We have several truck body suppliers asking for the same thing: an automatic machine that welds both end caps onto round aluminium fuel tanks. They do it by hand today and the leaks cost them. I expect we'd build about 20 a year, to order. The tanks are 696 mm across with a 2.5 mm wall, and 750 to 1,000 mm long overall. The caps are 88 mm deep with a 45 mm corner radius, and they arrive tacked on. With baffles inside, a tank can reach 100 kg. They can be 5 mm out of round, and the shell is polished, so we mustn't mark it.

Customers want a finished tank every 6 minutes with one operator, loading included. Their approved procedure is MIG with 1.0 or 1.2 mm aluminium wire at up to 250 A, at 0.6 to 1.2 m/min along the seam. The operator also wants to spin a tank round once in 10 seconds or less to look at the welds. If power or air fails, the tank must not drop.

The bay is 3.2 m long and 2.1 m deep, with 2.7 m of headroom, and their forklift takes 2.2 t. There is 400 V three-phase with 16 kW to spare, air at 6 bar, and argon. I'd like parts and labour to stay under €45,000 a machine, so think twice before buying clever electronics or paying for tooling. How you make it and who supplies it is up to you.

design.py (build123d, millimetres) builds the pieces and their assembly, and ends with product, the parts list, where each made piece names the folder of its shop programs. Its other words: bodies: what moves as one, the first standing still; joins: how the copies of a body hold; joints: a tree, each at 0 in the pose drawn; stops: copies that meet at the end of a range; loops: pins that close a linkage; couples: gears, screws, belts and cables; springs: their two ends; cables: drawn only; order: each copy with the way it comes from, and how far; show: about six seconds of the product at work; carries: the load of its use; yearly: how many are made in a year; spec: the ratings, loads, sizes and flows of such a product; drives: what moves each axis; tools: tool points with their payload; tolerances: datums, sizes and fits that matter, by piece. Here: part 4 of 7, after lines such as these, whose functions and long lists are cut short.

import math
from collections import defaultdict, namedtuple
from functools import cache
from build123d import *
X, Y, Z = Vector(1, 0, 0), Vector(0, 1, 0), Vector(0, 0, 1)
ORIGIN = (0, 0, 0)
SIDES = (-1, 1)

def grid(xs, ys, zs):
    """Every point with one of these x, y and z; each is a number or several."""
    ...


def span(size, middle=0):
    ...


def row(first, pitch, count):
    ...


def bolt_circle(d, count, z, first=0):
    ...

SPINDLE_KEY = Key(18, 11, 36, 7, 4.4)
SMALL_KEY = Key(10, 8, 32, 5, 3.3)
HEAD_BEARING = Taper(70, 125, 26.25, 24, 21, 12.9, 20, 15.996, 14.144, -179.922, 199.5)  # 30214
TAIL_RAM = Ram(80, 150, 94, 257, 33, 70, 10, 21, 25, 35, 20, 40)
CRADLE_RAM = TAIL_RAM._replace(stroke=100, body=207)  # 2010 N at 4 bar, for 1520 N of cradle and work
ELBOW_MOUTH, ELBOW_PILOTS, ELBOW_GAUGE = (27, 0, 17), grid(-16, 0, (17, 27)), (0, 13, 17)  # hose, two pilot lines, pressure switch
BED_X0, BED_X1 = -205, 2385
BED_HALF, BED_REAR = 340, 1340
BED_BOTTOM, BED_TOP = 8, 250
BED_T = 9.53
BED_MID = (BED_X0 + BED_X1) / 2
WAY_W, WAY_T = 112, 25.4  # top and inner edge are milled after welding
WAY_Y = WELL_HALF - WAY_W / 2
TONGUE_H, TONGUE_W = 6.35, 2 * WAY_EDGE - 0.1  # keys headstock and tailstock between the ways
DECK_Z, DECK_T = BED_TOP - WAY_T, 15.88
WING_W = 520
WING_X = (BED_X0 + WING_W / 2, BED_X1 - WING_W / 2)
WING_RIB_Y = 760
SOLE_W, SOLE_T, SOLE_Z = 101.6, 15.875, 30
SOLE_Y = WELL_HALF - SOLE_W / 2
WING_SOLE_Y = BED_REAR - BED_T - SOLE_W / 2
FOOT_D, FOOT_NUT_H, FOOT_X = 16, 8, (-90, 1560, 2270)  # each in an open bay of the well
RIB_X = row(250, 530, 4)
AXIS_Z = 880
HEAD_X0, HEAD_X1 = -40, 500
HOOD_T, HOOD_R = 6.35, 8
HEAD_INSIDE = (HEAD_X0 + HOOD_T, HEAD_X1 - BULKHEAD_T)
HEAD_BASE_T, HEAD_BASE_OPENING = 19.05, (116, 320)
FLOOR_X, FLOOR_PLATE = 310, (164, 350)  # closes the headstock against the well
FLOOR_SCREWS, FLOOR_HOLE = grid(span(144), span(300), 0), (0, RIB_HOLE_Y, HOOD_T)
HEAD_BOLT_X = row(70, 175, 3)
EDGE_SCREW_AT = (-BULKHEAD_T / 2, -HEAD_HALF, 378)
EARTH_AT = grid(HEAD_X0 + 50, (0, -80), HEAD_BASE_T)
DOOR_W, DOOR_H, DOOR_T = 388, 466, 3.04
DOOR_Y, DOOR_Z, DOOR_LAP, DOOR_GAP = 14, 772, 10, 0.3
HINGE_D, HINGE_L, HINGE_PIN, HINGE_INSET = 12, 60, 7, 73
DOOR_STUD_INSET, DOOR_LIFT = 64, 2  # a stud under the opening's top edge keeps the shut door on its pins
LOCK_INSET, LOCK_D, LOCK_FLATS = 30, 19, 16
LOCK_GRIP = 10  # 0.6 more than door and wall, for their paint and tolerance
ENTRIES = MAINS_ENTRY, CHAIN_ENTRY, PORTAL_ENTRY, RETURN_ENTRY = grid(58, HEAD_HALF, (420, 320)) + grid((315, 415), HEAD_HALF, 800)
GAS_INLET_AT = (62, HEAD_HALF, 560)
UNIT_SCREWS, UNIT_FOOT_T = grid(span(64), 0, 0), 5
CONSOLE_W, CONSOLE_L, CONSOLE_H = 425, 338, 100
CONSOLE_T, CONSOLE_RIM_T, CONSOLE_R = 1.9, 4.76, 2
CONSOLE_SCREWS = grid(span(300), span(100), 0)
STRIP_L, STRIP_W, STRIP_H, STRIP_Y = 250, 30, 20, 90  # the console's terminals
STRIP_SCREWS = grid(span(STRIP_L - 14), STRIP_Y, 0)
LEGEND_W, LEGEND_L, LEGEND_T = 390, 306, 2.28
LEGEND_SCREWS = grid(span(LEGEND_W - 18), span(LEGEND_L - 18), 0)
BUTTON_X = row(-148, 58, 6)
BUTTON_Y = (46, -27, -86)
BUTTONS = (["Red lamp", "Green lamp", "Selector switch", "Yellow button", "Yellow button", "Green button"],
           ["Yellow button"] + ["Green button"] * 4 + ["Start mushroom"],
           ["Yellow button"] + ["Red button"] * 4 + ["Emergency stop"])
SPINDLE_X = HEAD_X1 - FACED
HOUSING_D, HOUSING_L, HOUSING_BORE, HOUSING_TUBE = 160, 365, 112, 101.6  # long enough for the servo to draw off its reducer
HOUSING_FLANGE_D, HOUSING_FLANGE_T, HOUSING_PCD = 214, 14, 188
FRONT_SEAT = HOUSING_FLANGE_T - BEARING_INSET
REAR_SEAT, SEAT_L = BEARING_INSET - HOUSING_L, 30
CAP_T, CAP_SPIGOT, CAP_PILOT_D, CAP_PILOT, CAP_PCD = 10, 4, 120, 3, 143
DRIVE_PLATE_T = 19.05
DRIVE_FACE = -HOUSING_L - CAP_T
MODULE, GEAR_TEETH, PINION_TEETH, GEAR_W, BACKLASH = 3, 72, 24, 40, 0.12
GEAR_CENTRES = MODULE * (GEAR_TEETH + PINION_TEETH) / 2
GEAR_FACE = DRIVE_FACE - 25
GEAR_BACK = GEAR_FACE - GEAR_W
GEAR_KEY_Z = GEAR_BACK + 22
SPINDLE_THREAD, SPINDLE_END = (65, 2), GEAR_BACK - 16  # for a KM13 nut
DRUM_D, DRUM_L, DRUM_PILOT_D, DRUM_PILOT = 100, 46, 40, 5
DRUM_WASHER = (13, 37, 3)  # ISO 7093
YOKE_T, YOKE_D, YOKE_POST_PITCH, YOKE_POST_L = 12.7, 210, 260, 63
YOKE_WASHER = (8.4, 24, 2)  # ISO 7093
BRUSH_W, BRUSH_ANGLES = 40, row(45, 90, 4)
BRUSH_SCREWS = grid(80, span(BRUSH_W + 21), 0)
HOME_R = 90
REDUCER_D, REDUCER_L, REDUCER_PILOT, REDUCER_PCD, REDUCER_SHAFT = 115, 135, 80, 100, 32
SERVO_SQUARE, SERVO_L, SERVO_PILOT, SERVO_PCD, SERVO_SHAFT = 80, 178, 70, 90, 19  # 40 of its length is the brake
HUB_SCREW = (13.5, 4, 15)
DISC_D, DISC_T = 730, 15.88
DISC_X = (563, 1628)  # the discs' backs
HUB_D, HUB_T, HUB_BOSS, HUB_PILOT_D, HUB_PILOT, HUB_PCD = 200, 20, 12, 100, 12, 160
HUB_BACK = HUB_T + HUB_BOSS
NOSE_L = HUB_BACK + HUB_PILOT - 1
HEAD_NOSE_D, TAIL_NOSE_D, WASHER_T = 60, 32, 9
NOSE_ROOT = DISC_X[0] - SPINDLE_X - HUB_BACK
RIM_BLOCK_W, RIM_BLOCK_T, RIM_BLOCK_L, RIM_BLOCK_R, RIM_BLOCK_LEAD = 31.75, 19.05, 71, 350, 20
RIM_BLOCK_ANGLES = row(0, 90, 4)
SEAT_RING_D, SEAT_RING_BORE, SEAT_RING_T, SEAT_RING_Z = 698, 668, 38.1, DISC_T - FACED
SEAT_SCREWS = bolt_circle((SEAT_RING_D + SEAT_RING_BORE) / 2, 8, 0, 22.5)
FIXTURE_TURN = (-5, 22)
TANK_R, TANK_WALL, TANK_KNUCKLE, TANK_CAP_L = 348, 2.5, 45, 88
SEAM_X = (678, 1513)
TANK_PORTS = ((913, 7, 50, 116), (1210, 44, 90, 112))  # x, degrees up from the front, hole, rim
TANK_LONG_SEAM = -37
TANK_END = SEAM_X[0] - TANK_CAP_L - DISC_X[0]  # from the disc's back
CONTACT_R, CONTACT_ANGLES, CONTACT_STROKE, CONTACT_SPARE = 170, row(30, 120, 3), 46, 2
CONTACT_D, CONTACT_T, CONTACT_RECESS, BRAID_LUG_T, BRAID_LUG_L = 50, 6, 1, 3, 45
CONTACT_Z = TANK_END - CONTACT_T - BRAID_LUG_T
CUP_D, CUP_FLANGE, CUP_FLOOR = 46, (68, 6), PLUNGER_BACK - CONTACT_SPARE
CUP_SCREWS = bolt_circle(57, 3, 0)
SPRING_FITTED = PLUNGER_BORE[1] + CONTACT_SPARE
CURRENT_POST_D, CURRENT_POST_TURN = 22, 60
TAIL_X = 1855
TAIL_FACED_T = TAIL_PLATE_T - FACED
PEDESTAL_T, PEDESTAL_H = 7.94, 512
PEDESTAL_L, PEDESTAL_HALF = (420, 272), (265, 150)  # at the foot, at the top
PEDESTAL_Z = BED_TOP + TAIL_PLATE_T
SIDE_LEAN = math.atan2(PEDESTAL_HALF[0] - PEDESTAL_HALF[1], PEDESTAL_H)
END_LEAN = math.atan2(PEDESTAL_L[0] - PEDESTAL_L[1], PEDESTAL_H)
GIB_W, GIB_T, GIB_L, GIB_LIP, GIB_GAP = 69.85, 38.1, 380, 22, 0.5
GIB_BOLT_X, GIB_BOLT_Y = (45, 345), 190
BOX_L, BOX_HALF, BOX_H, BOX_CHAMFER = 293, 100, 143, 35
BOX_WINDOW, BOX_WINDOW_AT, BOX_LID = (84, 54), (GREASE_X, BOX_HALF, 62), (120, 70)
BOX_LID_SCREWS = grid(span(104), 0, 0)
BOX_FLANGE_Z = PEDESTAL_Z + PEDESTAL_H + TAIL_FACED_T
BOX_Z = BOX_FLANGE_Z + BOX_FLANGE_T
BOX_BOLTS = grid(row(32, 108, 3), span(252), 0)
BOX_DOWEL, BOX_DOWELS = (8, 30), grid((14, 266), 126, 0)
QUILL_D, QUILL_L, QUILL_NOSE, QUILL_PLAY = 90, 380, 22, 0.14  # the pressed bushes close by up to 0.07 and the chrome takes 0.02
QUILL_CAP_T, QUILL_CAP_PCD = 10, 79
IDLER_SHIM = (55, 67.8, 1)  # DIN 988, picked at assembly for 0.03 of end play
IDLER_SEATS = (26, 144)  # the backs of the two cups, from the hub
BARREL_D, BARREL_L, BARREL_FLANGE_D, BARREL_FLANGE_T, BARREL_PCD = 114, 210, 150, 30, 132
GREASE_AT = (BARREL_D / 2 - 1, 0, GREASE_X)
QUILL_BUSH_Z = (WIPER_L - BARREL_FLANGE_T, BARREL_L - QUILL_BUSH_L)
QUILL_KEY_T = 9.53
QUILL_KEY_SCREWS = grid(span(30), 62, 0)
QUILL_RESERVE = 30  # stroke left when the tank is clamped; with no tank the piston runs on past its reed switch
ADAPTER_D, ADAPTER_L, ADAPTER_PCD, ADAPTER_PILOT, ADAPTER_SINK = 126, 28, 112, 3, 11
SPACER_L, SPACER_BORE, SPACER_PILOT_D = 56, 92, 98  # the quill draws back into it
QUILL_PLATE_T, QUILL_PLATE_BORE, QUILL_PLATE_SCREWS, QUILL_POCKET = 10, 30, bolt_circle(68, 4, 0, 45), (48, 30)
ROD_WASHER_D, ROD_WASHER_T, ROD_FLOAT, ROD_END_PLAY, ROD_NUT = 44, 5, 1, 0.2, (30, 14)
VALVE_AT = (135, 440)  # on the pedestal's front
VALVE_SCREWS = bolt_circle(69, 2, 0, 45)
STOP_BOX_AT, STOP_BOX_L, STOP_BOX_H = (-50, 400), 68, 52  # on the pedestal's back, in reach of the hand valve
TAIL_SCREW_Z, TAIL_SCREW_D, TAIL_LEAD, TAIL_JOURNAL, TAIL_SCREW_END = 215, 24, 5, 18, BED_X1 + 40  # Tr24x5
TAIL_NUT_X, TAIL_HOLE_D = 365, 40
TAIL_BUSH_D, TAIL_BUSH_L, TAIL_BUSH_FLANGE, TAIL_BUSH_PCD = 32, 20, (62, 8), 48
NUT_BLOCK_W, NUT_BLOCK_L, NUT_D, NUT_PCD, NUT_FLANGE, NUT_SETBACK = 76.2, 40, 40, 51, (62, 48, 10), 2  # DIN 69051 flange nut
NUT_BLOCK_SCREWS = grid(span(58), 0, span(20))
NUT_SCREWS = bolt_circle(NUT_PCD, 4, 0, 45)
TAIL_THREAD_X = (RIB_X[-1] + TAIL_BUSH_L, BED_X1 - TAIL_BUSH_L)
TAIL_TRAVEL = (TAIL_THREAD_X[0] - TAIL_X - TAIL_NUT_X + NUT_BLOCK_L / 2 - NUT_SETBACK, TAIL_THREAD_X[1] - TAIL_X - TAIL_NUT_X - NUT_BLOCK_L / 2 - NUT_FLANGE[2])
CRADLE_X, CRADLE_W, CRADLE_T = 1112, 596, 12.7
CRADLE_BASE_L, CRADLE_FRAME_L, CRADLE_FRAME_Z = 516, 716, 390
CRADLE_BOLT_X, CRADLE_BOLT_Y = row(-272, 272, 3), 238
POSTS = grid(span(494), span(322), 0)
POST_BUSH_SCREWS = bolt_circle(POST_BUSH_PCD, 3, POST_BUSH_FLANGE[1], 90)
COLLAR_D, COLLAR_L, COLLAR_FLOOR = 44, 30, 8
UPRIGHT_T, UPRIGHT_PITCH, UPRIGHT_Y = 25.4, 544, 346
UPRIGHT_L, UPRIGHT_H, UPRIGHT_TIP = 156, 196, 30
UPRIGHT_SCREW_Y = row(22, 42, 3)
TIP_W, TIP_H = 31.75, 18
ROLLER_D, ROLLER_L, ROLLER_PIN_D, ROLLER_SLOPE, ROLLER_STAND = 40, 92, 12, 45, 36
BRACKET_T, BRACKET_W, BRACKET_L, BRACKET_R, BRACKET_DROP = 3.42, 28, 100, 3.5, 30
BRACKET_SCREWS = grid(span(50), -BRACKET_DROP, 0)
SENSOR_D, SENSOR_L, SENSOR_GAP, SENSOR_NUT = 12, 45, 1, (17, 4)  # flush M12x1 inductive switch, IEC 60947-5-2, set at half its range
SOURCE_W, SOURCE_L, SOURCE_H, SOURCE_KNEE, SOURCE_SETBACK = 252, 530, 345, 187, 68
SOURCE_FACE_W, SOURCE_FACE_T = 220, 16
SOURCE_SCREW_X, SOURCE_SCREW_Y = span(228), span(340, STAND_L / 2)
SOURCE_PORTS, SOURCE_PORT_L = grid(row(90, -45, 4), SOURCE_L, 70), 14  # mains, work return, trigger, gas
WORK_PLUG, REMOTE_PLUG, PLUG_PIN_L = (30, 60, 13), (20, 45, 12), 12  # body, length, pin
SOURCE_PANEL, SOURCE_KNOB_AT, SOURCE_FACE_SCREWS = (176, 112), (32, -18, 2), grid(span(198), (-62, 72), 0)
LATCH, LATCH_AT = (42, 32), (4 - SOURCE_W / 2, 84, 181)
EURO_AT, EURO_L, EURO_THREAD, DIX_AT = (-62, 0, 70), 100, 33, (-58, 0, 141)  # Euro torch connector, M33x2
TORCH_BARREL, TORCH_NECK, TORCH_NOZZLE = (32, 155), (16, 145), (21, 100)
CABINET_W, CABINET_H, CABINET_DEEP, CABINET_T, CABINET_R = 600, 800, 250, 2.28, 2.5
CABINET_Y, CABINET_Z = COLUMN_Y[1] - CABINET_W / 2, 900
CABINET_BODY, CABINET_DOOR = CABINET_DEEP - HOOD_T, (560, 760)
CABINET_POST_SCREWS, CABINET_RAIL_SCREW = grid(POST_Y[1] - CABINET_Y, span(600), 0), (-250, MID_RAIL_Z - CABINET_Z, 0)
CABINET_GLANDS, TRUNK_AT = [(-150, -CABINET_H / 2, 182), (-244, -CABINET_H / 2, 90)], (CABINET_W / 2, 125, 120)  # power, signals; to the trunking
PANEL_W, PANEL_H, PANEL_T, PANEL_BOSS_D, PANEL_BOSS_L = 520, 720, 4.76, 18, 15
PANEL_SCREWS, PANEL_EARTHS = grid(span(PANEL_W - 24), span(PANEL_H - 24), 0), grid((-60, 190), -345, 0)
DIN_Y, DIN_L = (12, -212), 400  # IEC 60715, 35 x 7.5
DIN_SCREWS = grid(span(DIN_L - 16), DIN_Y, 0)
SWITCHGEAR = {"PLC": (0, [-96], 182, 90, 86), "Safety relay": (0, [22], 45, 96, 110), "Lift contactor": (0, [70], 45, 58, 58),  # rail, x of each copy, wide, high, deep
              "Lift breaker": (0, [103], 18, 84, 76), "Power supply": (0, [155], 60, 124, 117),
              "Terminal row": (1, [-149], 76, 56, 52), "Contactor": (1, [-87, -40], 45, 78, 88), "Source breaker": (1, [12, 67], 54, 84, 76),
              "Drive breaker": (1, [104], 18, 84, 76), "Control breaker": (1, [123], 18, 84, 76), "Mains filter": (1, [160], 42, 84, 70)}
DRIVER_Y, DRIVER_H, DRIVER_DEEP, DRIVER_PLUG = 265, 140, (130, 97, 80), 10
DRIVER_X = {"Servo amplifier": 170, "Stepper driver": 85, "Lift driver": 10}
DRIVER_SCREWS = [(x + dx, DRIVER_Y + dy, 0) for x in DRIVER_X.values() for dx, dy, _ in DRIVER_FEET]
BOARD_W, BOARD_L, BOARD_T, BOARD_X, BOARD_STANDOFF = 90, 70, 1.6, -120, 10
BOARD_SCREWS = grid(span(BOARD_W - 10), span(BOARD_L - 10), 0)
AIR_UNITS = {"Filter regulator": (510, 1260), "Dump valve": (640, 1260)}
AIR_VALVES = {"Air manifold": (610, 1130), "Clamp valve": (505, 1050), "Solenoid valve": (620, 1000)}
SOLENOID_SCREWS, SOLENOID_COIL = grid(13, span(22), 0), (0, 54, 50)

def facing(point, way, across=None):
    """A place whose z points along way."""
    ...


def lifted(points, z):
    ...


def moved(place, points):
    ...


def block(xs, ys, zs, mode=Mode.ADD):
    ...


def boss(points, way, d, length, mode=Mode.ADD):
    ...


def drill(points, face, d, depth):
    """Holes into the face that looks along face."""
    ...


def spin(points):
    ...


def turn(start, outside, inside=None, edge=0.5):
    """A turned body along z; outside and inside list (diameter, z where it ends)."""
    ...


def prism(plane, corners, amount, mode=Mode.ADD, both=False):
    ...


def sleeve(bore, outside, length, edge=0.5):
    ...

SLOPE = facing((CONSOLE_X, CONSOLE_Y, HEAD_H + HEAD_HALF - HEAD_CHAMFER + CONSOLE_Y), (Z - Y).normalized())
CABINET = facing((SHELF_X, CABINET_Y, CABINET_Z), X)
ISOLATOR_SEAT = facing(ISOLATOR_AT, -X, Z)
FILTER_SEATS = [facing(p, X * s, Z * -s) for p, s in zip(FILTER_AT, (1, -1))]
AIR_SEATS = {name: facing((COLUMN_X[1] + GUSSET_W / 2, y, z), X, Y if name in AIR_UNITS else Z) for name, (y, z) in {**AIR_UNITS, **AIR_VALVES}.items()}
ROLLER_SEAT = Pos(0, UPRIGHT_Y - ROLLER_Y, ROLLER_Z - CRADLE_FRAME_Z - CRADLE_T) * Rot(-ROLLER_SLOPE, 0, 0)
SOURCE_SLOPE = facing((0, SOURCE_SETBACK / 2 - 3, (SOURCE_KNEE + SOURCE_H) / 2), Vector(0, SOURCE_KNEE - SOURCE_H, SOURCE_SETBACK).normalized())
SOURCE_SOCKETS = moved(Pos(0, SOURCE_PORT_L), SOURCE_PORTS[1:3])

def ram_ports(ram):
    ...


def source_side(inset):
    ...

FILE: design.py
def source_face(mode):
    prism(Plane.YZ, [(-3, 4), (SOURCE_FACE_T, 4), (SOURCE_FACE_T, SOURCE_KNEE), (SOURCE_SETBACK + SOURCE_FACE_T, SOURCE_H), (SOURCE_SETBACK - 3, SOURCE_H), (-3, SOURCE_KNEE)],
          SOURCE_FACE_W / 2, mode, True)


def make_source_case():
    with BuildPart() as case:
        prism(Plane.YZ, source_side(0), SOURCE_W / 2, both=True)
        fillet(case.edges().filter_by(lambda e: abs(e.center().X) > 1 and e.center().Z > 1), 10)
        source_face(Mode.SUBTRACT)
        block((-SOURCE_W, LATCH_AT[0]), span(LATCH[0], LATCH_AT[1]), span(LATCH[1], LATCH_AT[2]), Mode.SUBTRACT)
        drill(grid(SOURCE_SCREW_X, SOURCE_SCREW_Y, 0), -Z, 6, 14)
        boss(SOURCE_PORTS, Y, 26, SOURCE_PORT_L)
        for socket, (_, _, pin_d) in zip(SOURCE_SOCKETS, (WORK_PLUG, REMOTE_PLUG)):
            drill([socket], Y, pin_d, SOURCE_PORT_L)
    return case.part

def make_source_front():
    """The moulded front with its louvres and sockets, and the carrying handles."""
    grip, half = SOURCE_SETBACK - 3, SOURCE_FACE_W / 2
    with BuildPart() as front:
        source_face(Mode.ADD)
        with BuildSketch(Plane(SOURCE_SLOPE)):
            RectangleRounded(*SOURCE_PANEL, 5)
        extrude(amount=-7, mode=Mode.SUBTRACT)
        drill(moved(SOURCE_SLOPE, SOURCE_FACE_SCREWS), Plane(SOURCE_SLOPE).z_dir, 9, 5)
        block((-26, half - 6), (-9, 0), (20, SOURCE_KNEE - 16))
        with BuildSketch(Plane.XZ.offset(9)):
            with Locations((39, SOURCE_KNEE / 2 + 2)):
                with GridLocations(40, 18, 3, 8):
                    Rectangle(35, 10)
        extrude(amount=-12, mode=Mode.SUBTRACT)
        boss([EURO_AT], -Y, 58, 12)
        boss([EURO_AT], -Y, EURO_THREAD, 24)
        boss([DIX_AT], -Y, 44, 10)
        drill([DIX_AT], Y, 24, 10)
        with BuildSketch(Plane.XZ.offset(-grip)) as bow:
            with BuildLine():
                Polyline((-half + 6, SOURCE_H + 34), (-half, SOURCE_H), (-half + 22, SOURCE_H), (-half + 26, SOURCE_H + 20))
                ThreePointArc((-half + 26, SOURCE_H + 20), (0, SOURCE_H + 30), (half - 26, SOURCE_H + 20))
                Polyline((half - 26, SOURCE_H + 20), (half - 22, SOURCE_H), (half, SOURCE_H), (half - 6, SOURCE_H + 34))
                ThreePointArc((half - 6, SOURCE_H + 34), (0, SOURCE_H + 50), (-half + 6, SOURCE_H + 34))
            make_face()
        extrude(amount=24, dir=Y)
        prism(Plane.YZ, [(grip + 10, SOURCE_H + 32), (300, SOURCE_H + 36), (SOURCE_L - 60, SOURCE_H + 22), (SOURCE_L - 50, SOURCE_H), (SOURCE_L - 20, SOURCE_H),
                         (SOURCE_L - 36, SOURCE_H + 40), (300, SOURCE_H + 56), (grip + 10, SOURCE_H + 48)], 15, both=True)
    return front.part


def make_source_panel():
    with BuildPart() as panel:
        with BuildSketch():
            RectangleRounded(*SOURCE_PANEL, 5)
        extrude(amount=2)
        with BuildSketch(Plane.XY.offset(2)):
            with Locations((-12, 26), (42, 26)):
                Rectangle(46, 18)
            with Locations(*[(x, -30) for x in row(-66, 24, 3)]):
                Rectangle(16, 14)
        extrude(amount=-1, mode=Mode.SUBTRACT)
        boss([SOURCE_KNOB_AT], Z, 6.35, 10)
    return panel.part


def make_source_knob():
    with BuildPart() as knob:
        turn(0, [(22, 18)], [(6.3, 11), (0, 18)])
    return knob.part


def make_source_latch():
    with BuildPart() as latch:
        block(span(LATCH[0] + 0.06), span(LATCH[1] + 0.06), (0, 7))
        block(span(24), span(16), (3, 7), Mode.SUBTRACT)
    return latch.part


def make_euro_plug():
    with BuildPart() as plug:
        spin([(0, 0), (25, 0), (25, 26), (21, 30), (21, 56), (13, EURO_L), (0, EURO_L)])
        drill([ORIGIN], -Z, EURO_THREAD, 14)
    return plug.part


def cable_plug(d, length, pin_d):
    with BuildPart() as plug:
        turn(-PLUG_PIN_L, [(pin_d, 0), (d, length - 15), (d - 8, length)], edge=1)
    return plug.part


def make_torch_nozzle():
    d, length = TORCH_NOZZLE
    with BuildPart() as nozzle:
        turn(-length, [(d, -42), (d - 3, -38), (d - 1, 0)], [(d - 4, -60), (0, 0)])
        boss([(0, 0, -60)], -Z, 7, length - 62)  # contact tip
    return nozzle.part


# ================================================================ the work
def make_tank_shell():
    length = SEAM_X[1] - SEAM_X[0]
    with BuildPart() as rims:
        for x, angle, _, rim in TANK_PORTS:
            way = Vector(-1, 0, 0).rotate(Axis.Z, -angle)
            boss([(0, 0, x - SEAM_X[0])], way, rim, TANK_R + 5)
            boss([(0, 0, x - SEAM_X[0])], way, rim - 14, TANK_R + 5, Mode.SUBTRACT)
        add(sleeve(2 * TANK_R - 2, 2 * TANK_R + 5, length, 0), mode=Mode.INTERSECT)
    with BuildPart() as shell:
        turn(0, [(2 * TANK_R, length)], [(2 * (TANK_R - TANK_WALL), length)], 1)
        add(rims.part)
        for x, angle, hole, _ in TANK_PORTS:
            boss([(0, 0, x - SEAM_X[0])], Vector(-1, 0, 0).rotate(Axis.Z, -angle), hole, TANK_R + 5, Mode.SUBTRACT)
        x, angle, hole, _ = TANK_PORTS[0]
        with Locations(*[Rot(0, 0, -angle) * Pos(-TANK_R, 0, x - SEAM_X[0]) * Rot(notch, 0, 0) for notch in row(30, 60, 3)]):
            Box(20, 13, hole + 7, mode=Mode.SUBTRACT)  # the bayonet of the level sender
        with Locations(Rot(0, 0, -TANK_LONG_SEAM) * Pos(-TANK_R, 0, length / 2)):
            Box(2, 7, length - 4)
    return shell.part


def make_tank_cap():
    with BuildPart() as cap:
        for r, deep, mode in ((TANK_R, TANK_CAP_L, Mode.ADD), (TANK_R - TANK_WALL, TANK_CAP_L - TANK_WALL, Mode.SUBTRACT)):
            with BuildSketch(Plane.XZ) as half:
                Rectangle(r, deep, align=Align.MIN)
                fillet(half.vertices().group_by(Axis.Y)[-1].sort_by(Axis.X)[-1], TANK_KNUCKLE + r - TANK_R)
            revolve(axis=Axis.Z, mode=mode)
    return cap.part


# ================================================================ where each copy goes, in the order of assembly
AT = defaultdict(list)
BODIES = defaultdict(list, frame=[])
JOINS, JOINTS, STOPS, COUPLES, LOOPS, SPRINGS = [], [], [], [], [], []
FLIP = Rot(180, 0, 0)


def fit(name, places, body="frame"):
    """Adds copies of a piece to a body, and gives their names."""
    places = [places] if isinstance(places, Location) else list(places)
    names = [f"{name}-{len(AT[name]) + k + 1}" for k in range(len(places))]
    AT[name] += places
    BODIES[body] += names
    return names


def way_of(place, way=Z):
    return (place * Pos(way)).position - place.position


def put(copies, *moves):
    """One step: the way the copies come from, or several straight moves outward from their place."""
    if len(moves) > 1:
        return {"put": copies, "path": [list(move) for move in moves]}
    return {"put": copies, "from": list(moves[0].normalized()), "travel": moves[0].length} if moves else {"put": copies}


def each(copies, ways):
    return [put([copy], way) for copy, way in zip(copies, ways)]


def aside(name, steps, *moves):
    return [{"group": name, "steps": steps}, put(["@" + name], *moves)]


def screws(name, place, points, body="frame", face=Z, out=()):
    """A step that drives screws at points of a frame; out: further moves where they lie inside something."""
    clear = int(name.rpartition("x")[2]) + 2
    return put(fit(name, [place * facing(p, face) for p in points], body), way_of(place, face) * (clear if out else clear + 150), *out)


def join(kind, copies, others):
    JOINS.extend([a, b, kind] for a in copies for b in others)


def join_pairs(kind, copies, others):
    JOINS.extend([a, b, kind] for a, b in zip(copies, others))


def joint(name, kind, on, at, axis, travel=None, stops=(), **words):
    """A joint that moves the body of its own name; stops: the copies that meet at each end of its travel."""
    JOINTS.append({"name": name, "type": kind, "on": on, "moves": name, "at": list(Vector(at)), "axis": list(axis), **({"range": list(travel)} if travel else {}), **words})
    STOPS.extend({"joint": name, "at": end, "between": pair} for end, pair in zip(travel or (), stops) if pair)


def keyed(name, key, shaft, d, z, body):
    return put(fit(name, shaft * Pos(d / 2 - key.shaft_depth, 0, z), body), way_of(shaft, X) * 200)


def build_bed():
    """Welded upside down, the ways first."""
    walls = [fit(name, Pos(BED_MID, s * (BED_HALF - BED_T / 2)))[0] for name, s in zip(("Bed wall", "Rear bed wall"), SIDES)]
    ends = fit("Left bed end", Pos(BED_X0, 0)) + fit("Right bed end", Pos(BED_X1 - BED_T, 0))
    ways = [fit(name, Pos(BED_MID, s * WAY_Y, BED_TOP - WAY_T / 2))[0] for name, s in zip(("Way", "Rear way"), SIDES)]
    ribs = fit("Bed rib", [Pos(x, 0) for x in RIB_X[:-1]]) + fit("Bearing rib", Pos(RIB_X[-1], 0))
    soles = fit("Sole bar", [Pos(BED_MID, s * SOLE_Y, SOLE_Z) for s in SIDES])
    wings = fit("Wing wall", [Pos(x - s * (WING_W - BED_T) / 2, BED_HALF) for x, s in zip(WING_X, SIDES)])
    backs = fit("Wing back", [Pos(x, BED_REAR) for x in WING_X])
    decks = fit("Left deck", Pos(WING_X[0], BED_HALF, DECK_Z)) + fit("Right deck", Pos(WING_X[1], BED_HALF, DECK_Z))
    wing_ribs = fit("Wing rib", [Pos(x, WING_RIB_Y) for x in WING_X])
    wing_soles = fit("Wing sole", [Pos(x, WING_SOLE_Y, SOLE_Z) for x in WING_X])
    join("weld", ends + ribs, walls)
    join("weld", ribs, ways)
    join("weld", wings + decks, walls[1:])
    for pair in ((ways, walls), (soles, walls), (backs, ends), (backs, wings), (decks, ends), (decks, wings), (wing_ribs, decks), (wing_soles, backs)):
        join_pairs("weld", *pair)
    feet = grid(FOOT_X, span(2 * SOLE_Y), 0) + grid(WING_X, WING_SOLE_Y, 0)
    nuts = fit("Foot nut", [Pos(p) for p in lifted(feet, SOLE_Z + SOLE_T)])
    return [put(ways), *each(walls, (-Y * 200, Y * 200)), put(ribs, -Z * 300), *each(ends, (-X * 200, X * 200)), put(soles, -Z * 200), put(decks, Z * 200),
            put(wings, -Z * 300), put(backs, Y * 200), put(wing_ribs, -Z * 300), put(wing_soles, -Z * 200), put(fit("Levelling foot", map(Pos, feet)), -Z * 200),
            put(nuts[0:6:2], Z * 40, Y * 120, Z * 300), put(nuts[1:6:2], Z * 40, -Y * 120, Z * 300), put(nuts[6:], Z * 40, -Y * 120, -Z * 300)]


HEAD = Pos(0, 0, BED_TOP)
SPINDLE = facing((SPINDLE_X, 0, AXIS_Z), X)
TURNED = SPINDLE * Rot(0, 0, FIXTURE_TURN[0])
HEAD_DISC = TURNED * Pos(0, 0, DISC_X[0] - SPINDLE_X)
DRIVE = SPINDLE * Pos(0, 0, DRIVE_FACE)
REDUCER = DRIVE * Pos(0, -GEAR_CENTRES) * FLIP
YOKE = DRIVE * Pos(0, 0, -DRIVE_PLATE_T - YOKE_POST_L) * FLIP
HOME_SWITCH = SPINDLE * Pos(-HOME_R, 0, GEAR_FACE + SENSOR_GAP) * FLIP
LEGEND = HEAD * SLOPE * Pos(0, 0, CONSOLE_H + LEGEND_T)
FLOOR = HEAD * Pos(FLOOR_X, 0, HEAD_BASE_T)
CONSOLE_FLOOR = HEAD * SLOPE * Pos(0, 0, CONSOLE_T)
PANEL = CABINET * Pos(0, 0, CABINET_T + PANEL_BOSS_L + PANEL_T)
BOARD = PANEL * Pos(BOARD_X, DRIVER_Y)
POWER_GLAND, SIGNAL_GLAND = (CABINET * facing(p, -Y) for p in CABINET_GLANDS)
TRUNK_GLAND = CABINET * facing(TRUNK_AT, X)


def earth_point(place, body, *way_in):
    """A lug under a screw of its own, on a spot that is kept free of paint."""
    return [put(fit("Earth lug", place, body), *way_in or [way_of(place) * 60]), screws("Cap screw M6x10", place, [(0, 0, 1)], body, out=way_in)]


def footed(name, seat, body="frame"):
    return [put(fit(name, seat, body), way_of(seat) * 100), screws("Cap screw M5x10", seat, lifted(UNIT_SCREWS, UNIT_FOOT_T), body)]


def build_headstock():
    base, bulkhead, wall = fit("Head base", HEAD), fit("Bulkhead", HEAD * Pos(HEAD_X1, 0)), fit("Door wall", HEAD * Pos(HEAD_X0, 0))
    hoods = fit("Front hood", HEAD * Pos(HEAD_INSIDE[0], 0)) + fit("Rear hood", HEAD * Pos(HEAD_INSIDE[0], 0))
    join("weld", bulkhead + wall + hoods, base)
    join("weld", hoods, bulkhead + wall)
    join("weld", hoods[:1], hoods[1:])
    weldment = [put(base), put(bulkhead, X * 200), put(hoods[1:], Y * 400), put(hoods[:1], -Y * 400), put(wall, -X * 200)]
    steps = aside("headstock cabinet", weldment, Z * 20, -Y * 900) + [screws("Cap screw M6x10", HEAD * Pos(HEAD_X1, 0), [EDGE_SCREW_AT], face=-Y)]
    steps += [screws("Hex bolt M16x40", HEAD, grid(HEAD_BOLT_X, s * WAY_Y, HEAD_BASE_T), out=(Vector(0, -s * WAY_Y, 400), -X * 600)) for s in SIDES]
    for p in ENTRIES:
        seat = facing(p, Y)
        steps += [put(fit("Conduit gland" if p == MAINS_ENTRY else "Cable gland", seat), Y * 100),
                  put(fit("Gland nut", seat * Pos(0, 0, -HOOD_T) * FLIP), -Y * 250, Z * (DOOR_Z - p[2]), -X * 600)]
    steps += [put(fit("Grommet", HEAD * SLOPE), way_of(SLOPE) * 100), *footed("Gas inlet", facing(GAS_INLET_AT, Y, -X))]
    from_floor = (Z * 400, -X * 600)
    steps += aside("cabinet floor", [put(fit("Floor plate", FLOOR)), put(fit("Grommet", FLOOR * Pos(FLOOR_HOLE)), Z * 50)], Z * 30, -Y * 60, Z * 470, Y * 74, -X * 600)
    steps.append(screws("Cap screw M6x16", FLOOR, lifted(FLOOR_SCREWS, HOOD_T), out=from_floor))
    return steps + [step for k, p in enumerate(EARTH_AT) for step in earth_point(HEAD * Pos(p) * Rot(0, 0, 180 * k), "frame", *from_floor)]


def build_control_cabinet():
    shell, front = fit("Cabinet shell", CABINET), fit("Cabinet front", CABINET * Pos(0, 0, CABINET_BODY))
    ends = fit("Cabinet floor", CABINET * Pos(0, -CABINET_H / 2)) + fit("Cabinet roof", CABINET * Pos(0, CABINET_H / 2 - CABINET_T))
    bosses = fit("Panel boss", [CABINET * Pos(p) for p in lifted(PANEL_SCREWS, CABINET_T)])
    join("weld", ends + front + bosses, shell)
    join("weld", ends, front)
    steps = aside("control cabinet", [put(shell), put(bosses, X * 300), *each(ends, (-Z * 100, Z * 100)), put(front, X * 100)], X * 400)
    steps.append(screws("Cap screw M8x10", CABINET, lifted(CABINET_POST_SCREWS + [CABINET_RAIL_SCREW], CABINET_T)))
    for seat in (POWER_GLAND, SIGNAL_GLAND, TRUNK_GLAND):
        inward = Y * (CABINET_Y - seat.position.Y) / 3
        steps += [put(fit("Cable gland", seat), way_of(seat) * 100), put(fit("Gland nut", seat * Pos(0, 0, -CABINET_T) * FLIP), way_of(seat) * -100, inward, X * 400)]
    seat = CABINET * ISOLATOR_SEAT
    steps += [put(fit("Isolator", seat), -Y * 100), screws("Cap screw M5x16", seat, lifted(UNIT_SCREWS, UNIT_FOOT_T)),
              put(fit("Isolator nut", [seat * Pos(p) * FLIP for p in lifted(UNIT_SCREWS, -CABINET_T)]), Y * 100, X * 400)]
    return steps


def build_air_units():
    steps = [step for name in AIR_UNITS for step in footed(name, AIR_SEATS[name])]
    for name in AIR_VALVES:
        steps += [put(fit(name, AIR_SEATS[name]), X * 100), screws("Cap screw M4x30", AIR_SEATS[name], lifted(SOLENOID_SCREWS, 22))]
    return steps


def build_switchgear():
    rails = fit("DIN rail", [PANEL * Pos(0, y) for y in DIN_Y])
    steps = [put(fit("Backplate", PANEL)), put(rails, X * 100), screws("Button screw M4x8", PANEL, lifted(DIN_SCREWS, 1)),
             put(fit("Board standoff", [BOARD * Pos(p) for p in BOARD_SCREWS]), X * 100), put(fit("Trigger board", BOARD * Pos(0, 0, BOARD_STANDOFF)), X * 100),
             screws("Cap screw M3x6", BOARD, lifted(BOARD_SCREWS, BOARD_STANDOFF + BOARD_T))]
    steps += [put(fit(name, PANEL * Pos(x, DRIVER_Y)), X * 200) for name, x in DRIVER_X.items()]
    steps.append(screws("Button screw M4x8", PANEL, lifted(DRIVER_SCREWS, 2)))
    for name, (rail, xs, *_) in SWITCHGEAR.items():
        unit = fit(name, [PANEL * Pos(x, DIN_Y[rail]) for x in xs])
        join("snap", unit, [rails[rail]])
        steps.append(put(unit, X * 200))
    steps += [step for p in PANEL_EARTHS for step in earth_point(PANEL * Pos(p) * Rot(0, 0, 90), "frame")]
    filters = [fit(name, CABINET * seat)[0] for name, seat in zip(("Filter fan", "Outlet filter"), FILTER_SEATS)]
    join("snap", filters, ["Cabinet shell-1"])
    return aside("switchgear", steps, X * 400) + [screws("Cap screw M6x16", PANEL, PANEL_SCREWS), *[put([unit], Y * way, X * 400) for unit, way in zip(filters, (60, -30))]]


def locked_switches(places, wall_x, way_in, body="frame"):
    """Inductive switches that look along -X through a tapped wall, each locked by a nut on its outer face."""
    nuts = [facing((wall_x, at.position.Y, at.position.Z), X) for at in places]
    return [put(fit("Proximity switch", places, body), X * way_in), put(fit("Switch lock nut", nuts, body), X * way_in)]


def taper_pair(name, place, shaft, housing):
    return fit(name + " cone", place, shaft) + fit(name + " cup", place, housing)


def sealed_cap(name, place):
    cap, seal = fit("Bearing cap", place), fit("Spindle seal", place * Pos(0, 0, CAP_T + CAP_PILOT) * FLIP)
    join("press", seal, cap)
    return aside(name, [put(cap), put(seal, way_of(place) * 50)], way_of(place) * 200)


def build_spindle():
    shaft, housing = fit("Spindle", TURNED, "spindle"), fit("Spindle housing", SPINDLE)
    front = taper_pair("Spindle bearing", SPINDLE * Pos(0, 0, FRONT_SEAT - HEAD_BEARING.width), "spindle", "frame")
    rear = taper_pair("Spindle bearing", SPINDLE * Pos(0, 0, REAR_SEAT + HEAD_BEARING.width) * FLIP, "spindle", "frame")
    join("press", [front[0], rear[0]], shaft)  # m6 seats; the nut draws the rear cone up to its preload
    cartridge = [put(shaft), put(front, -X * 500), put(housing, -X * 500), put(rear, -X * 200), *sealed_cap("front cap", SPINDLE * Pos(0, 0, HOUSING_FLANGE_T)),
                 screws("Cap screw M8x25", SPINDLE, bolt_circle(CAP_PCD, 6, HOUSING_FLANGE_T + CAP_T)), put(fit("Seal sleeve", SPINDLE * Pos(0, 0, GEAR_FACE), "spindle"), -X * 200),
                 *sealed_cap("rear cap", SPINDLE * Pos(0, 0, -HOUSING_L) * FLIP), keyed("Spindle key", SPINDLE_KEY, TURNED, HEAD_BEARING.bore, GEAR_KEY_Z, "spindle"),
                 keyed("Spindle key", SPINDLE_KEY, TURNED, HEAD_NOSE_D, NOSE_ROOT + NOSE_L / 2, "spindle")]

    output, shoulder, servo = REDUCER * Rot(0, 0, 180 / PINION_TEETH), DRIVE_FACE - GEAR_FACE, REDUCER * Pos(0, 0, -REDUCER_L)
    reducer = fit("Reducer housing", REDUCER) + fit("Reducer output", output, "pinion") + fit("Reducer input", servo, "servo rotor")
    motor = fit("Servo stator", servo) + fit("Servo rotor", servo, "servo rotor")
    join("clamp", reducer[2:], motor[1:])
    pinion, gear = fit("Pinion", output * Pos(0, 0, shoulder), "pinion"), fit("Spindle gear", TURNED * Pos(0, 0, GEAR_BACK), "spindle")
    drive = [put(fit("Drive plate", DRIVE)), put(reducer, X * 200), screws("Cap screw M10x25", REDUCER, bolt_circle(REDUCER_PCD, 4, DRIVE_PLATE_T - 11, 45)),
             put(motor, X * 200), screws("Cap screw M6x20", servo, bolt_circle(SERVO_PCD, 4, -10, 45), face=-Z), screws("Cap screw M5x14", servo, [HUB_SCREW], "servo rotor", Y),
             keyed("Small key", SMALL_KEY, output, REDUCER_SHAFT, shoulder + GEAR_W / 2, "pinion"), put(pinion, -X * 100),
             put(fit("Small end washer", output * Pos(0, 0, shoulder + GEAR_W), "pinion"), -X * 100),
             screws("Sunk screw M12x30", output, [(0, 0, shoulder + GEAR_W + WASHER_T)], "pinion"), *locked_switches([HOME_SWITCH], DRIVE.position.X, 300)]

    steps = aside("spindle cartridge", cartridge, X * 600) + [screws("Cap screw M12x30", SPINDLE, bolt_circle(HOUSING_PCD, 6, HOUSING_FLANGE_T, 30))]
    steps += aside("spindle drive", drive, -X * 700)
    steps += [screws("Cap screw M8x35", DRIVE, bolt_circle(CAP_PCD, 6, 9 - DRIVE_PLATE_T), face=-Z), put(gear, -X * 300),
              put(fit("Spindle nut", SPINDLE * Pos(0, 0, GEAR_BACK) * FLIP, "spindle"), -X * 300), put(fit("Current drum", SPINDLE * Pos(0, 0, SPINDLE_END) * FLIP, "spindle"), -X * 300),
              put(fit("Drum washer", SPINDLE * Pos(0, 0, SPINDLE_END - DRUM_L) * FLIP, "spindle"), -X * 300),
              screws("Cap screw M12x60", SPINDLE, [(0, 0, SPINDLE_END - DRUM_L - DRUM_WASHER[2])], "spindle", -Z),
              put(fit("Yoke post", [YOKE * Pos(x, 0, -YOKE_POST_L) for x in span(YOKE_POST_PITCH)]), -X * 300), put(fit("Brush yoke", YOKE), -X * 300),
              put(fit("Yoke washer", [YOKE * Pos(x, 0, YOKE_T) for x in span(YOKE_POST_PITCH)]), -X * 300),
              screws("Cap screw M8x90", YOKE, grid(span(YOKE_POST_PITCH), 0, YOKE_T + YOKE_WASHER[2]))]
    for angle in BRUSH_ANGLES:
        seat = YOKE * Pos(0, 0, YOKE_T) * Rot(0, 0, angle)
        steps += [put(fit("Brush holder", seat) + fit("Brush", seat), -X * 300), screws("Cap screw M5x16", seat, lifted(BRUSH_SCREWS, 6))]
    joint("spindle", "hinge", "frame", SPINDLE.position, X)
    joint("pinion", "hinge", "frame", REDUCER.position, X)
    joint("servo rotor", "hinge", "frame", servo.position, X)
    COUPLES.append({"follows": "pinion", "drive": "spindle", "ratio": -GEAR_TEETH / PINION_TEETH, "between": pinion + gear})
    COUPLES.append({"follows": "servo rotor", "drive": "pinion", "ratio": 125, "between": [reducer[2], reducer[1]], "unit": True})
    return steps


def build_console():
    seat = HEAD * SLOPE
    out = way_of(seat)
    pan, rim = fit("Console pan", seat), fit("Console rim", seat * Pos(0, 0, CONSOLE_H))
    cheeks = fit("Console cheek", [seat * Pos(x, 0) for x in span(CONSOLE_W - CONSOLE_T)])
    join("weld", cheeks + rim, pan)
    join("weld", cheeks, rim)
    panel = [put(fit("Legend plate", LEGEND))]
    for y, devices in zip(BUTTON_Y, BUTTONS):
        for x, device in zip(BUTTON_X, devices):
            at = LEGEND * Pos(x, y)
            bezel = {"button": "Button bezel", "mushroom": "Start bezel", "stop": "Stop bezel"}.get(device.split()[-1])
            panel += [put((fit(bezel, at) if bezel else []) + fit(device, at), out * 80), put(fit("Lamp block" if "lamp" in device else "Contact block", at), out * -80)]
    return [*aside("console box", [put(pan), *each(cheeks, (-X * 100, X * 100)), put(rim, out * 100)], out * 200), screws("Cap screw M6x10", seat, lifted(CONSOLE_SCREWS, CONSOLE_T)),
            put(fit("Terminal strip", CONSOLE_FLOOR), out * 200), screws("Cap screw M5x30", CONSOLE_FLOOR, lifted(STRIP_SCREWS, STRIP_H)),
            *aside("button panel", panel, out * 200), screws("Button screw M4x8", LEGEND, LEGEND_SCREWS)]


def build_door(name, wall_copy, wall, wide, high, swing):
    """wall: the middle of the opening on the wall's outer face, with x inward."""
    body, turning, inward = name.lower(), name.lower() + " lock", way_of(wall, X)
    leaf = wall * Pos(-DOOR_GAP - DOOR_T, 0)
    hinge = wall * Pos(-HINGE_D / 2, -wide / 2 - math.sqrt((DOOR_GAP + DOOR_T) * (HINGE_D - DOOR_GAP - DOOR_T)))
    hinges = [hinge * Pos(0, 0, z) for z in span(high - 2 * HINGE_INSET)]
    lock = leaf * facing((0, wide / 2 - LOCK_INSET, 0), -X)
    cam = lock * Pos(0, 0, -LOCK_GRIP - 0.1)
    door, sockets, pins = fit(name, leaf, body), fit("Hinge socket half", hinges, body), fit("Hinge pin half", hinges)
    studs = [leaf * facing((DOOR_T, DOOR_STUD_INSET - wide / 2, z), X, -Y) for z in (DOOR_STUD_INSET - high / 2, (high - PANEL_BOSS_D) / 2 - DOOR_LAP - DOOR_LIFT)]
    bosses = fit("Panel boss", studs, body)
    join("weld", sockets + bosses, door)
    join("weld", pins, [wall_copy])
    joint(body, "hinge", "frame", hinge.position, Z, (0, swing), after={turning: 90}, holds_by="hand", lifts_off=True)
    joint(turning, "hinge", body, lock.position, -inward, (0, 90), holds_by="hand")  # its wafers hold it once the key is out
    steps = [put(door), put(bosses, inward * 60), *earth_point(studs[0] * Pos(0, 0, PANEL_BOSS_L), body),
             put(fit("Lock barrel", lock, body) + fit("Lock plug", lock, turning), inward * -60), put(fit("Lock nut", lock * Pos(0, 0, -DOOR_T - 3), body), inward * 60),
             put(fit("Lock cam", cam, turning), inward * 60), screws("Button screw M4x8", cam, [(0, 0, -3)], turning, -Z)]
    return aside(body + " leaf", steps, way_of(wall, Y) * -14, inward * -200) + [put(list(pair), inward * -100) for pair in zip(pins, sockets)]


def build_contact(k, at):
    """A plunger with its spring and cup, from behind the disc, and its shoe from the front."""
    body, out = f"contact {k + 1}", way_of(at)
    plunger, shoe, cup = fit("Plunger", at, body), fit("Contact shoe", at * Pos(0, 0, TANK_END - CONTACT_T), body), fit("Plunger cup", at, "spindle")
    spring = fit("Plunger spring", at * Pos(0, 0, CUP_FLOOR), "spindle")
    floor, top = (list((at * Pos(0, 0, CUP_FLOOR + z)).position) for z in (0, SPRING_FITTED))
    joint(body, "slide", "spindle", at.position, out, (-CONTACT_SPARE, CONTACT_STROKE), (plunger + cup, plunger + ["Head disc-1"]))
    SPRINGS.append({"copy": spring[0], "from": ["spindle", floor], "to": [body, top]})
    return [put(plunger, out * -100), put(fit("Braid lug", at * Pos(0, 0, CONTACT_Z), body), out * 100), put(shoe, out * 100),
            screws("Sunk screw M6x16", at, [(0, 0, TANK_END - CONTACT_RECESS)], body), put(spring, out * -100), put(cup, out * -100),
            screws("Cap screw M5x16", at, lifted(CUP_SCREWS, -CUP_FLANGE[1]), "spindle", -Z)]


def build_fixture(place, hub_name, washer_name, disc_name, body, contacts=()):
    out = way_of(place)
    disc, fingers = fit(disc_name, place, body), fit("Rim block", [place * Rot(0, 0, a) * Pos(RIM_BLOCK_R, 0) for a in RIM_BLOCK_ANGLES], body)
    join("weld", fingers, disc)
    fixture = [put(disc), put(fingers, out * 100), put(fit("Seat ring", place * Pos(0, 0, SEAT_RING_Z), body), out * 100), screws("Sunk screw M5x30", place, SEAT_SCREWS, body, -Z)]
    fixture += [step for k, at in enumerate(contacts) for step in build_contact(k, place * at)]
    steps = [put(fit(hub_name, place, body), out * 100), put(fit(washer_name, place * Pos(0, 0, HUB_PILOT), body), out * 100),
             screws("Sunk screw M12x30", place, [(0, 0, HUB_PILOT + WASHER_T)], body),
             *aside(body + " fixture", fixture, out * 100), screws("Sunk screw M12x30", place, bolt_circle(HUB_PCD, 6, DISC_T), body)]
    for at in contacts:
        post = place * Rot(0, 0, CURRENT_POST_TURN) * at * Pos(HUB_PCD / 2 - CONTACT_R, 0)
        steps += [put(fit("Current post", post, body), out * 100), put(fit("Braid lug", post * Pos(0, 0, CONTACT_Z) * Rot(0, 0, -90), body), out * 100),
                  screws("Button screw M6x35", post, [(0, 0, CONTACT_Z + BRAID_LUG_T)], body)]
    return steps


def ram_unit(name, ram, place, out, fixed, moving):
    """A cylinder with its rod out by so much: caps, barrel and rod."""
    return fit(name + " cylinder", place, fixed) + fit(name + " cylinder barrel", place * Pos(0, 0, ram.cap - ram.body), fixed) + fit(name + " piston rod", place * Pos(0, 0, out), moving)


def clip_reeds(name, ram, place, out, body):
    """Over the piston's magnet: one with the rod in, one with it out by so much."""
    rod = place * Pos(ram.pattern / 2, ram.pattern / 2) * Rot(0, 0, 45)
    reeds = fit("Reed switch", [rod * Pos(0, 0, z - (ram.body + ram.stroke) / 2) for z in (out, 0)], body)
    join("clamp", reeds, [name + " cylinder-1"])
    return put(reeds, way_of(rod, X) * 60)


def nut_group(name, block_name, nut_name, place, body):
    flange = place * Pos(0, 0, NUT_BLOCK_L / 2)
    return {"group": name, "steps": [put(fit(block_name, place, body)), put(fit(nut_name, flange, body), way_of(place) * 80), screws("Cap screw M6x20", flange, lifted(NUT_SCREWS, NUT_FLANGE[2]), body)]}


PEDESTAL = Pos(TAIL_X, 0, PEDESTAL_Z)
PEDESTAL_FRONT = PEDESTAL * Pos(0, -PEDESTAL_HALF[0]) * Rot(90 - math.degrees(SIDE_LEAN), 0, 0)
VALVE = PEDESTAL_FRONT * Pos(*VALVE_AT)
PEDESTAL_BACK = PEDESTAL * facing((PEDESTAL_L[0], 0, 0), X.rotate(Axis.Y, -math.degrees(END_LEAN)))
STOP_BOX = PEDESTAL_BACK * Pos(*STOP_BOX_AT)
TAIL_CYLINDER = facing((TAIL_X + BOX_L + SPACER_L + ADAPTER_L, 0, AXIS_Z), -X)
TAIL_ELBOWS = [TAIL_CYLINDER * facing(p, Y, way) for p, way in zip(ram_ports(TAIL_RAM), ((-X - Z).normalized(), -X))]
TAIL_DISC = facing((DISC_X[1], 0, AXIS_Z), -X) * Rot(0, 0, FIXTURE_TURN[1])


def build_pedestal():
    body = "tailstock"
    base, top = fit("Tail base", PEDESTAL, body), fit("Pedestal top", Pos(TAIL_X, 0, BOX_FLANGE_Z), body)
    sides = fit("Pedestal front", PEDESTAL_FRONT, body) + fit("Pedestal rear", PEDESTAL * Pos(0, PEDESTAL_HALF[0]) * Rot(90 + math.degrees(SIDE_LEAN), 0, 0) * Pos(0, 0, PEDESTAL_T), body)
    ends = fit("Pedestal face", PEDESTAL * facing(ORIGIN, -X, -Y), body) + fit("Pedestal back", PEDESTAL_BACK, body)
    join("weld", sides + ends, base + top)
    join("weld", sides, ends)
    nut = facing((TAIL_X + TAIL_NUT_X, 0, TAIL_SCREW_Z), X)
    weldment = [put(base), put(ends, Z * 100), *each(sides, (-Y * 200, Y * 200)), put(top, Z * 100), nut_group("tail nut", "Tail nut block", "Tail lead nut", nut, body), put(["@tail nut"], -Z * 100),
                screws("Cap screw M8x35", PEDESTAL, [(TAIL_NUT_X + z, x, 0) for x, _, z in NUT_BLOCK_SCREWS], body, out=(X * 300,))]
    gibs = fit("Gib", [Pos(TAIL_X + sum(GIB_BOLT_X) / 2, s * GIB_BOLT_Y, BED_TOP - TONGUE_H - GIB_GAP) * Rot(0, 0, 90 - 90 * s) for s in SIDES], body)
    steps = aside("pedestal", weldment, Z * 300) + [put([gib], Y * (-30 * s), -Z * 400) for gib, s in zip(gibs, SIDES)]
    steps += [screws("Hex bolt M16x50", PEDESTAL, grid(x, span(2 * GIB_BOLT_Y), 0), body, out=(X * (200 * s),)) for x, s in zip(GIB_BOLT_X, SIDES)]
    lead = fit("Tail lead screw", facing((TAIL_THREAD_X[0], 0, TAIL_SCREW_Z), X), "tail screw")
    steps.append(put(lead, X * 800))
    for x, way in ((RIB_X[-1], -X), (BED_X1, X)):
        seat = facing((x, 0, TAIL_SCREW_Z), way)
        steps += [put(fit("Screw bush", seat), way * 250), screws("Cap screw M6x16", seat, bolt_circle(TAIL_BUSH_PCD, 4, TAIL_BUSH_FLANGE[1], 45))]
    # set with the machine empty; past 70 inward the cradle goes to its second place; past 200 the right saddle plate is screwed on
    # end for end with its slide, knob inboard, and the spine is set upright again, so that the wheel stays on the shell; the last 10 are overtravel
    joint(body, "slide", "frame", (TAIL_X + TAIL_NUT_X, 0, BED_TOP), X, TAIL_TRAVEL, (["Tail lead nut-1", "Screw bush-1"], ["Tail lead nut-1", "Screw bush-2"]), holds_by=[gibs[0], "Way-1"])
    joint("tail screw", "hinge", "frame", nut.position, X)
    COUPLES.append({"follows": "tail screw", "drive": body, "ratio": -360 / TAIL_LEAD, "between": lead + ["Tail lead nut-1"], "unit": True})
    return steps

def build_tail_box():
    body, seat = "tailstock", Pos(TAIL_X, 0, BOX_Z)
    front, back, hub = facing((TAIL_X, 0, AXIS_Z), X), facing((TAIL_X + BOX_L, 0, AXIS_Z), X), facing((DISC_X[1] + HUB_BACK, 0, AXIS_Z), X)
    flange, cover = fit("Tail box flange", seat, body), fit("Tail box cover", seat * Pos(TAIL_FACED_T, 0), body)
    ends = fit("Tail box front", seat, body) + fit("Tail box back", seat * Pos(BOX_L - TAIL_FACED_T, 0), body)
    dowels = fit("Box dowel", [seat * Pos(p) for p in lifted(BOX_DOWELS, -BOX_DOWEL[1])], body)  # reamed in once the bores are clocked to the spindle's axis
    join("weld", ends + cover, flange)
    join("weld", ends, cover)
    join("press", dowels, ["Pedestal top-1"])
    steps = aside("tail box", [put(flange), put(ends, Z * 100), put(cover, Z * 200)], Z * 200) + [screws("Hex bolt M12x35", seat, BOX_BOLTS, body), put(dowels, Z * 200)]

    barrel, wiper = fit("Quill barrel", front, body), fit("Quill wiper", front * Pos(0, 0, QUILL_BUSH_Z[0]) * FLIP, body)
    bushes = fit("Quill bush", [front * Pos(0, 0, z) for z in QUILL_BUSH_Z], body)
    join("press", bushes + wiper, barrel)
    steps += aside("quill guide", [put(barrel), *each(bushes, (-X * 100, X * 100)), put(wiper, -X * 50)], -X * 300)
    steps += [screws("Cap screw M8x45", front, bolt_circle(BARREL_PCD, 4, -BARREL_FLANGE_T, 45), body, -Z), put(fit("Grease nipple", front * facing(GREASE_AT, X), body), Y * 150)]

    nose, idler = hub * Pos(0, 0, QUILL_NOSE), TAIL_DISC * Pos(0, 0, -HUB_BACK) * FLIP
    shaft, cap, seal = fit("Idler shaft", idler, "tail disc"), fit("Quill cap", nose, "quill"), fit("Idler seal", nose * Pos(0, 0, -QUILL_CAP_T), "quill")
    near = taper_pair("Idler bearing", hub * Pos(0, 0, IDLER_SEATS[0]), "tail disc", "quill")
    far = taper_pair("Idler bearing", hub * Pos(0, 0, IDLER_SEATS[1]) * FLIP, "tail disc", "quill")
    join("press", [near[0], far[0]], shaft)
    join("press", seal, cap)
    quill = [put(shaft), put(near, -X * 150), put(far, X * 100), put(fit("Quill", nose, "quill"), X * 200),
             put(fit("Idler shim", hub * Pos(0, 0, IDLER_SEATS[0] - IDLER_SHIM[2]), "quill"), -X * 150), *aside("quill nose", [put(cap), put(seal, -X * 50)], -X * 150),
             screws("Cap screw M5x20", nose, bolt_circle(QUILL_CAP_PCD, 6, -QUILL_CAP_T), "quill", -Z), keyed("Small key", SMALL_KEY, idler, TAIL_NOSE_D, -NOSE_L / 2, "tail disc")]

    out, heel, adapter = TAIL_RAM.stroke - QUILL_RESERVE, nose * Pos(0, 0, QUILL_L), back * Pos(0, 0, SPACER_L)
    ram, shoulder = ram_unit("Tail", TAIL_RAM, TAIL_CYLINDER, out, body, "quill"), TAIL_CYLINDER * Pos(0, 0, TAIL_RAM.shoulder + out)
    cartridge = [put(ram), put(fit("Cylinder adapter", adapter, body), -X * 300), screws("Cap screw M10x30", adapter, grid(span(TAIL_RAM.pattern), span(TAIL_RAM.pattern), ADAPTER_SINK), body, -Z),
                 put(fit("Cylinder spacer", back, body), -X * 300), put(fit("Rod washer", shoulder, "quill"), -X * 100), put(fit("Quill plate", heel, "quill"), -X * 100),
                 put(fit("Rod collar", shoulder * Pos(0, 0, ROD_WASHER_T), "quill"), -X * 100),
                 put(fit("Rod nut", shoulder * Pos(0, 0, 2 * ROD_WASHER_T + QUILL_PLATE_T + ROD_END_PLAY), "quill"), -X * 100), *aside("quill with idler", quill, -X * 100),
                 screws("Cap screw M8x25", heel, lifted(QUILL_PLATE_SCREWS, QUILL_PLATE_T)[:2], "quill", out=(Z * 200,)),
                 screws("Cap screw M8x25", heel, lifted(QUILL_PLATE_SCREWS, QUILL_PLATE_T)[2:], "quill", out=(-Z * 200,))]
    steps += aside("quill with cylinder", cartridge, X * 700) + [screws("Cap screw M8x100", adapter, bolt_circle(ADAPTER_PCD, 4, ADAPTER_L), body)]
    key, gauge = front * Pos(0, 0, -BARREL_FLANGE_T - QUILL_KEY_T), TAIL_ELBOWS[1] * facing(ELBOW_GAUGE, Y)
    steps += [put(fit("Air elbow", TAIL_ELBOWS[0], body) + fit("Gauge elbow", TAIL_ELBOWS[1], body), -Z * 60), put(fit("Clamp switch", gauge, body), way_of(gauge) * 20, -Z * 60),
              clip_reeds("Tail", TAIL_RAM, TAIL_CYLINDER, out, body), put(fit("Quill key", key, body), Z * 100), screws("Cap screw M6x16", key, QUILL_KEY_SCREWS, body, -Z)]
    window = seat * facing(BOX_WINDOW_AT, Y)
    steps += [put(fit("Tail box lid", window, body), Y * 100), screws("Button screw M4x8", window, lifted(BOX_LID_SCREWS, DOOR_T), body)]
    valve = fit("Hand valve", VALVE, body) + fit("Valve lever", VALVE * Rot(0, 0, 45), "valve lever")
    steps += [put(valve, way_of(VALVE) * 100), screws("Cap screw M5x16", VALVE, lifted(VALVE_SCREWS, 8), body)]
    stop = fit("Stop box", STOP_BOX, body) + fit("Stop box head", STOP_BOX * Pos(0, 0, STOP_BOX_H), body)
    steps += [put(stop, way_of(STOP_BOX) * 100), screws("Cap screw M5x10", STOP_BOX, lifted(UNIT_SCREWS, UNIT_FOOT_T), body)]
    joint("quill", "slide", body, front.position, X, (-QUILL_RESERVE, out), ([ram[2], ram[0]],) * 2)
    joint("tail disc", "hinge", "quill", nose.position, X)
    joint("valve lever", "hinge", body, VALVE.position, way_of(VALVE), (-90, 0), holds_by=valve)
    return steps


CRADLE_CYLINDER = Pos(CRADLE_X, 0, BED_TOP) * Rot(0, 0, 180)
CRADLE_ELBOWS = [CRADLE_CYLINDER * facing(p, Y, -X) for p in ram_ports(CRADLE_RAM)]


def build_cradle():
    base, frame = Pos(CRADLE_X, 0, BED_TOP + CRADLE_T), Pos(CRADLE_X, 0, CRADLE_FRAME_Z)
    ram = ram_unit("Cradle", CRADLE_RAM, CRADLE_CYLINDER, 0, "frame", "cradle")
    lower = [put(fit("Cradle base", base)), put(ram, -Z * 200), screws("Cap screw M10x25", base, grid(span(CRADLE_RAM.pattern), span(CRADLE_RAM.pattern), 0)),
             put(fit("Air elbow", CRADLE_ELBOWS), -Y * 100), clip_reeds("Cradle", CRADLE_RAM, CRADLE_CYLINDER, CRADLE_RAM.stroke, "frame"),
             put(fit("Push rod", frame, "cradle"), Z * 100), put(fit("Post bush", [base * Pos(p) for p in POSTS]), Z * 150)]
    lower += [screws("Button screw M6x20", base * Pos(p), POST_BUSH_SCREWS) for p in POSTS]  # tightened once the posts run in them
    upper = [put(fit("Cradle frame", frame, "cradle"))]
    for k, (sx, sy) in enumerate((sx, sy) for sx in SIDES for sy in SIDES):
        foot = frame * Pos(sx * UPRIGHT_PITCH / 2, sy * UPRIGHT_Y, CRADLE_T) * Rot(0, 0, 90 + 90 * sy)
        seat = foot * ROLLER_SEAT * facing((sx * sy * UPRIGHT_T / 2, 0, 0), X * (sx * sy), Y * (sx * sy))
        axle, tip, name = seat * facing((0, 0, ROLLER_STAND), X), foot * Pos(0, UPRIGHT_TIP / 2, UPRIGHT_H), f"cradle roller {k + 1}"
        upright = [put(fit("Upright", foot, "cradle")), put(fit("Tip pad", tip, "cradle"), Z * 50), screws("Cap screw M6x20", tip, [(0, 0, TIP_H - 7)], "cradle"),
                   put(fit("Roller bracket", seat, "cradle"), way_of(seat) * 60), screws("Cap screw M6x16", seat, lifted(BRACKET_SCREWS, BRACKET_T), "cradle"),
                   put(fit("Cradle roller", axle * Pos(0, 0, -ROLLER_L / 2), name), way_of(seat) * 60), put(fit("Roller pin", axle * Pos(0, 0, -BRACKET_L / 2), "cradle"), way_of(axle) * 150),
                   put(fit("Roller nut", axle * Pos(0, 0, -BRACKET_L / 2) * FLIP, "cradle"), way_of(axle) * -60)]
        upper += aside(f"upright {k + 1}", upright, Z * 100) + [screws("Cap screw M8x25", foot, grid(0, UPRIGHT_SCREW_Y, -CRADLE_T), "cradle", -Z)]
        joint(name, "hinge", "cradle", axle.position, way_of(axle))
    upper += [put(fit("Post collar", [frame * Pos(p) for p in POSTS], "cradle"), -Z * 100), put(fit("Cradle post", [frame * Pos(p) for p in lifted(POSTS, -COLLAR_FLOOR)], "cradle"), -Z * 100),
              screws("Sunk screw M12x40", frame, lifted(POSTS, CRADLE_T), "cradle")]
    joint("cradle", "slide", "frame", base.position, Z, (0, CRADLE_RAM.stroke), ([ram[2], ram[0]],) * 2)
    return [*aside("cradle base", lower, Z * 300), screws("Cap screw M10x25", base, grid(CRADLE_BOLT_X, span(2 * CRADLE_BOLT_Y), 0)),
            *aside("cradle top", upper, Z * 300), screws("Sunk screw M12x30", frame, [(0, 0, CRADLE_T)], "cradle")]
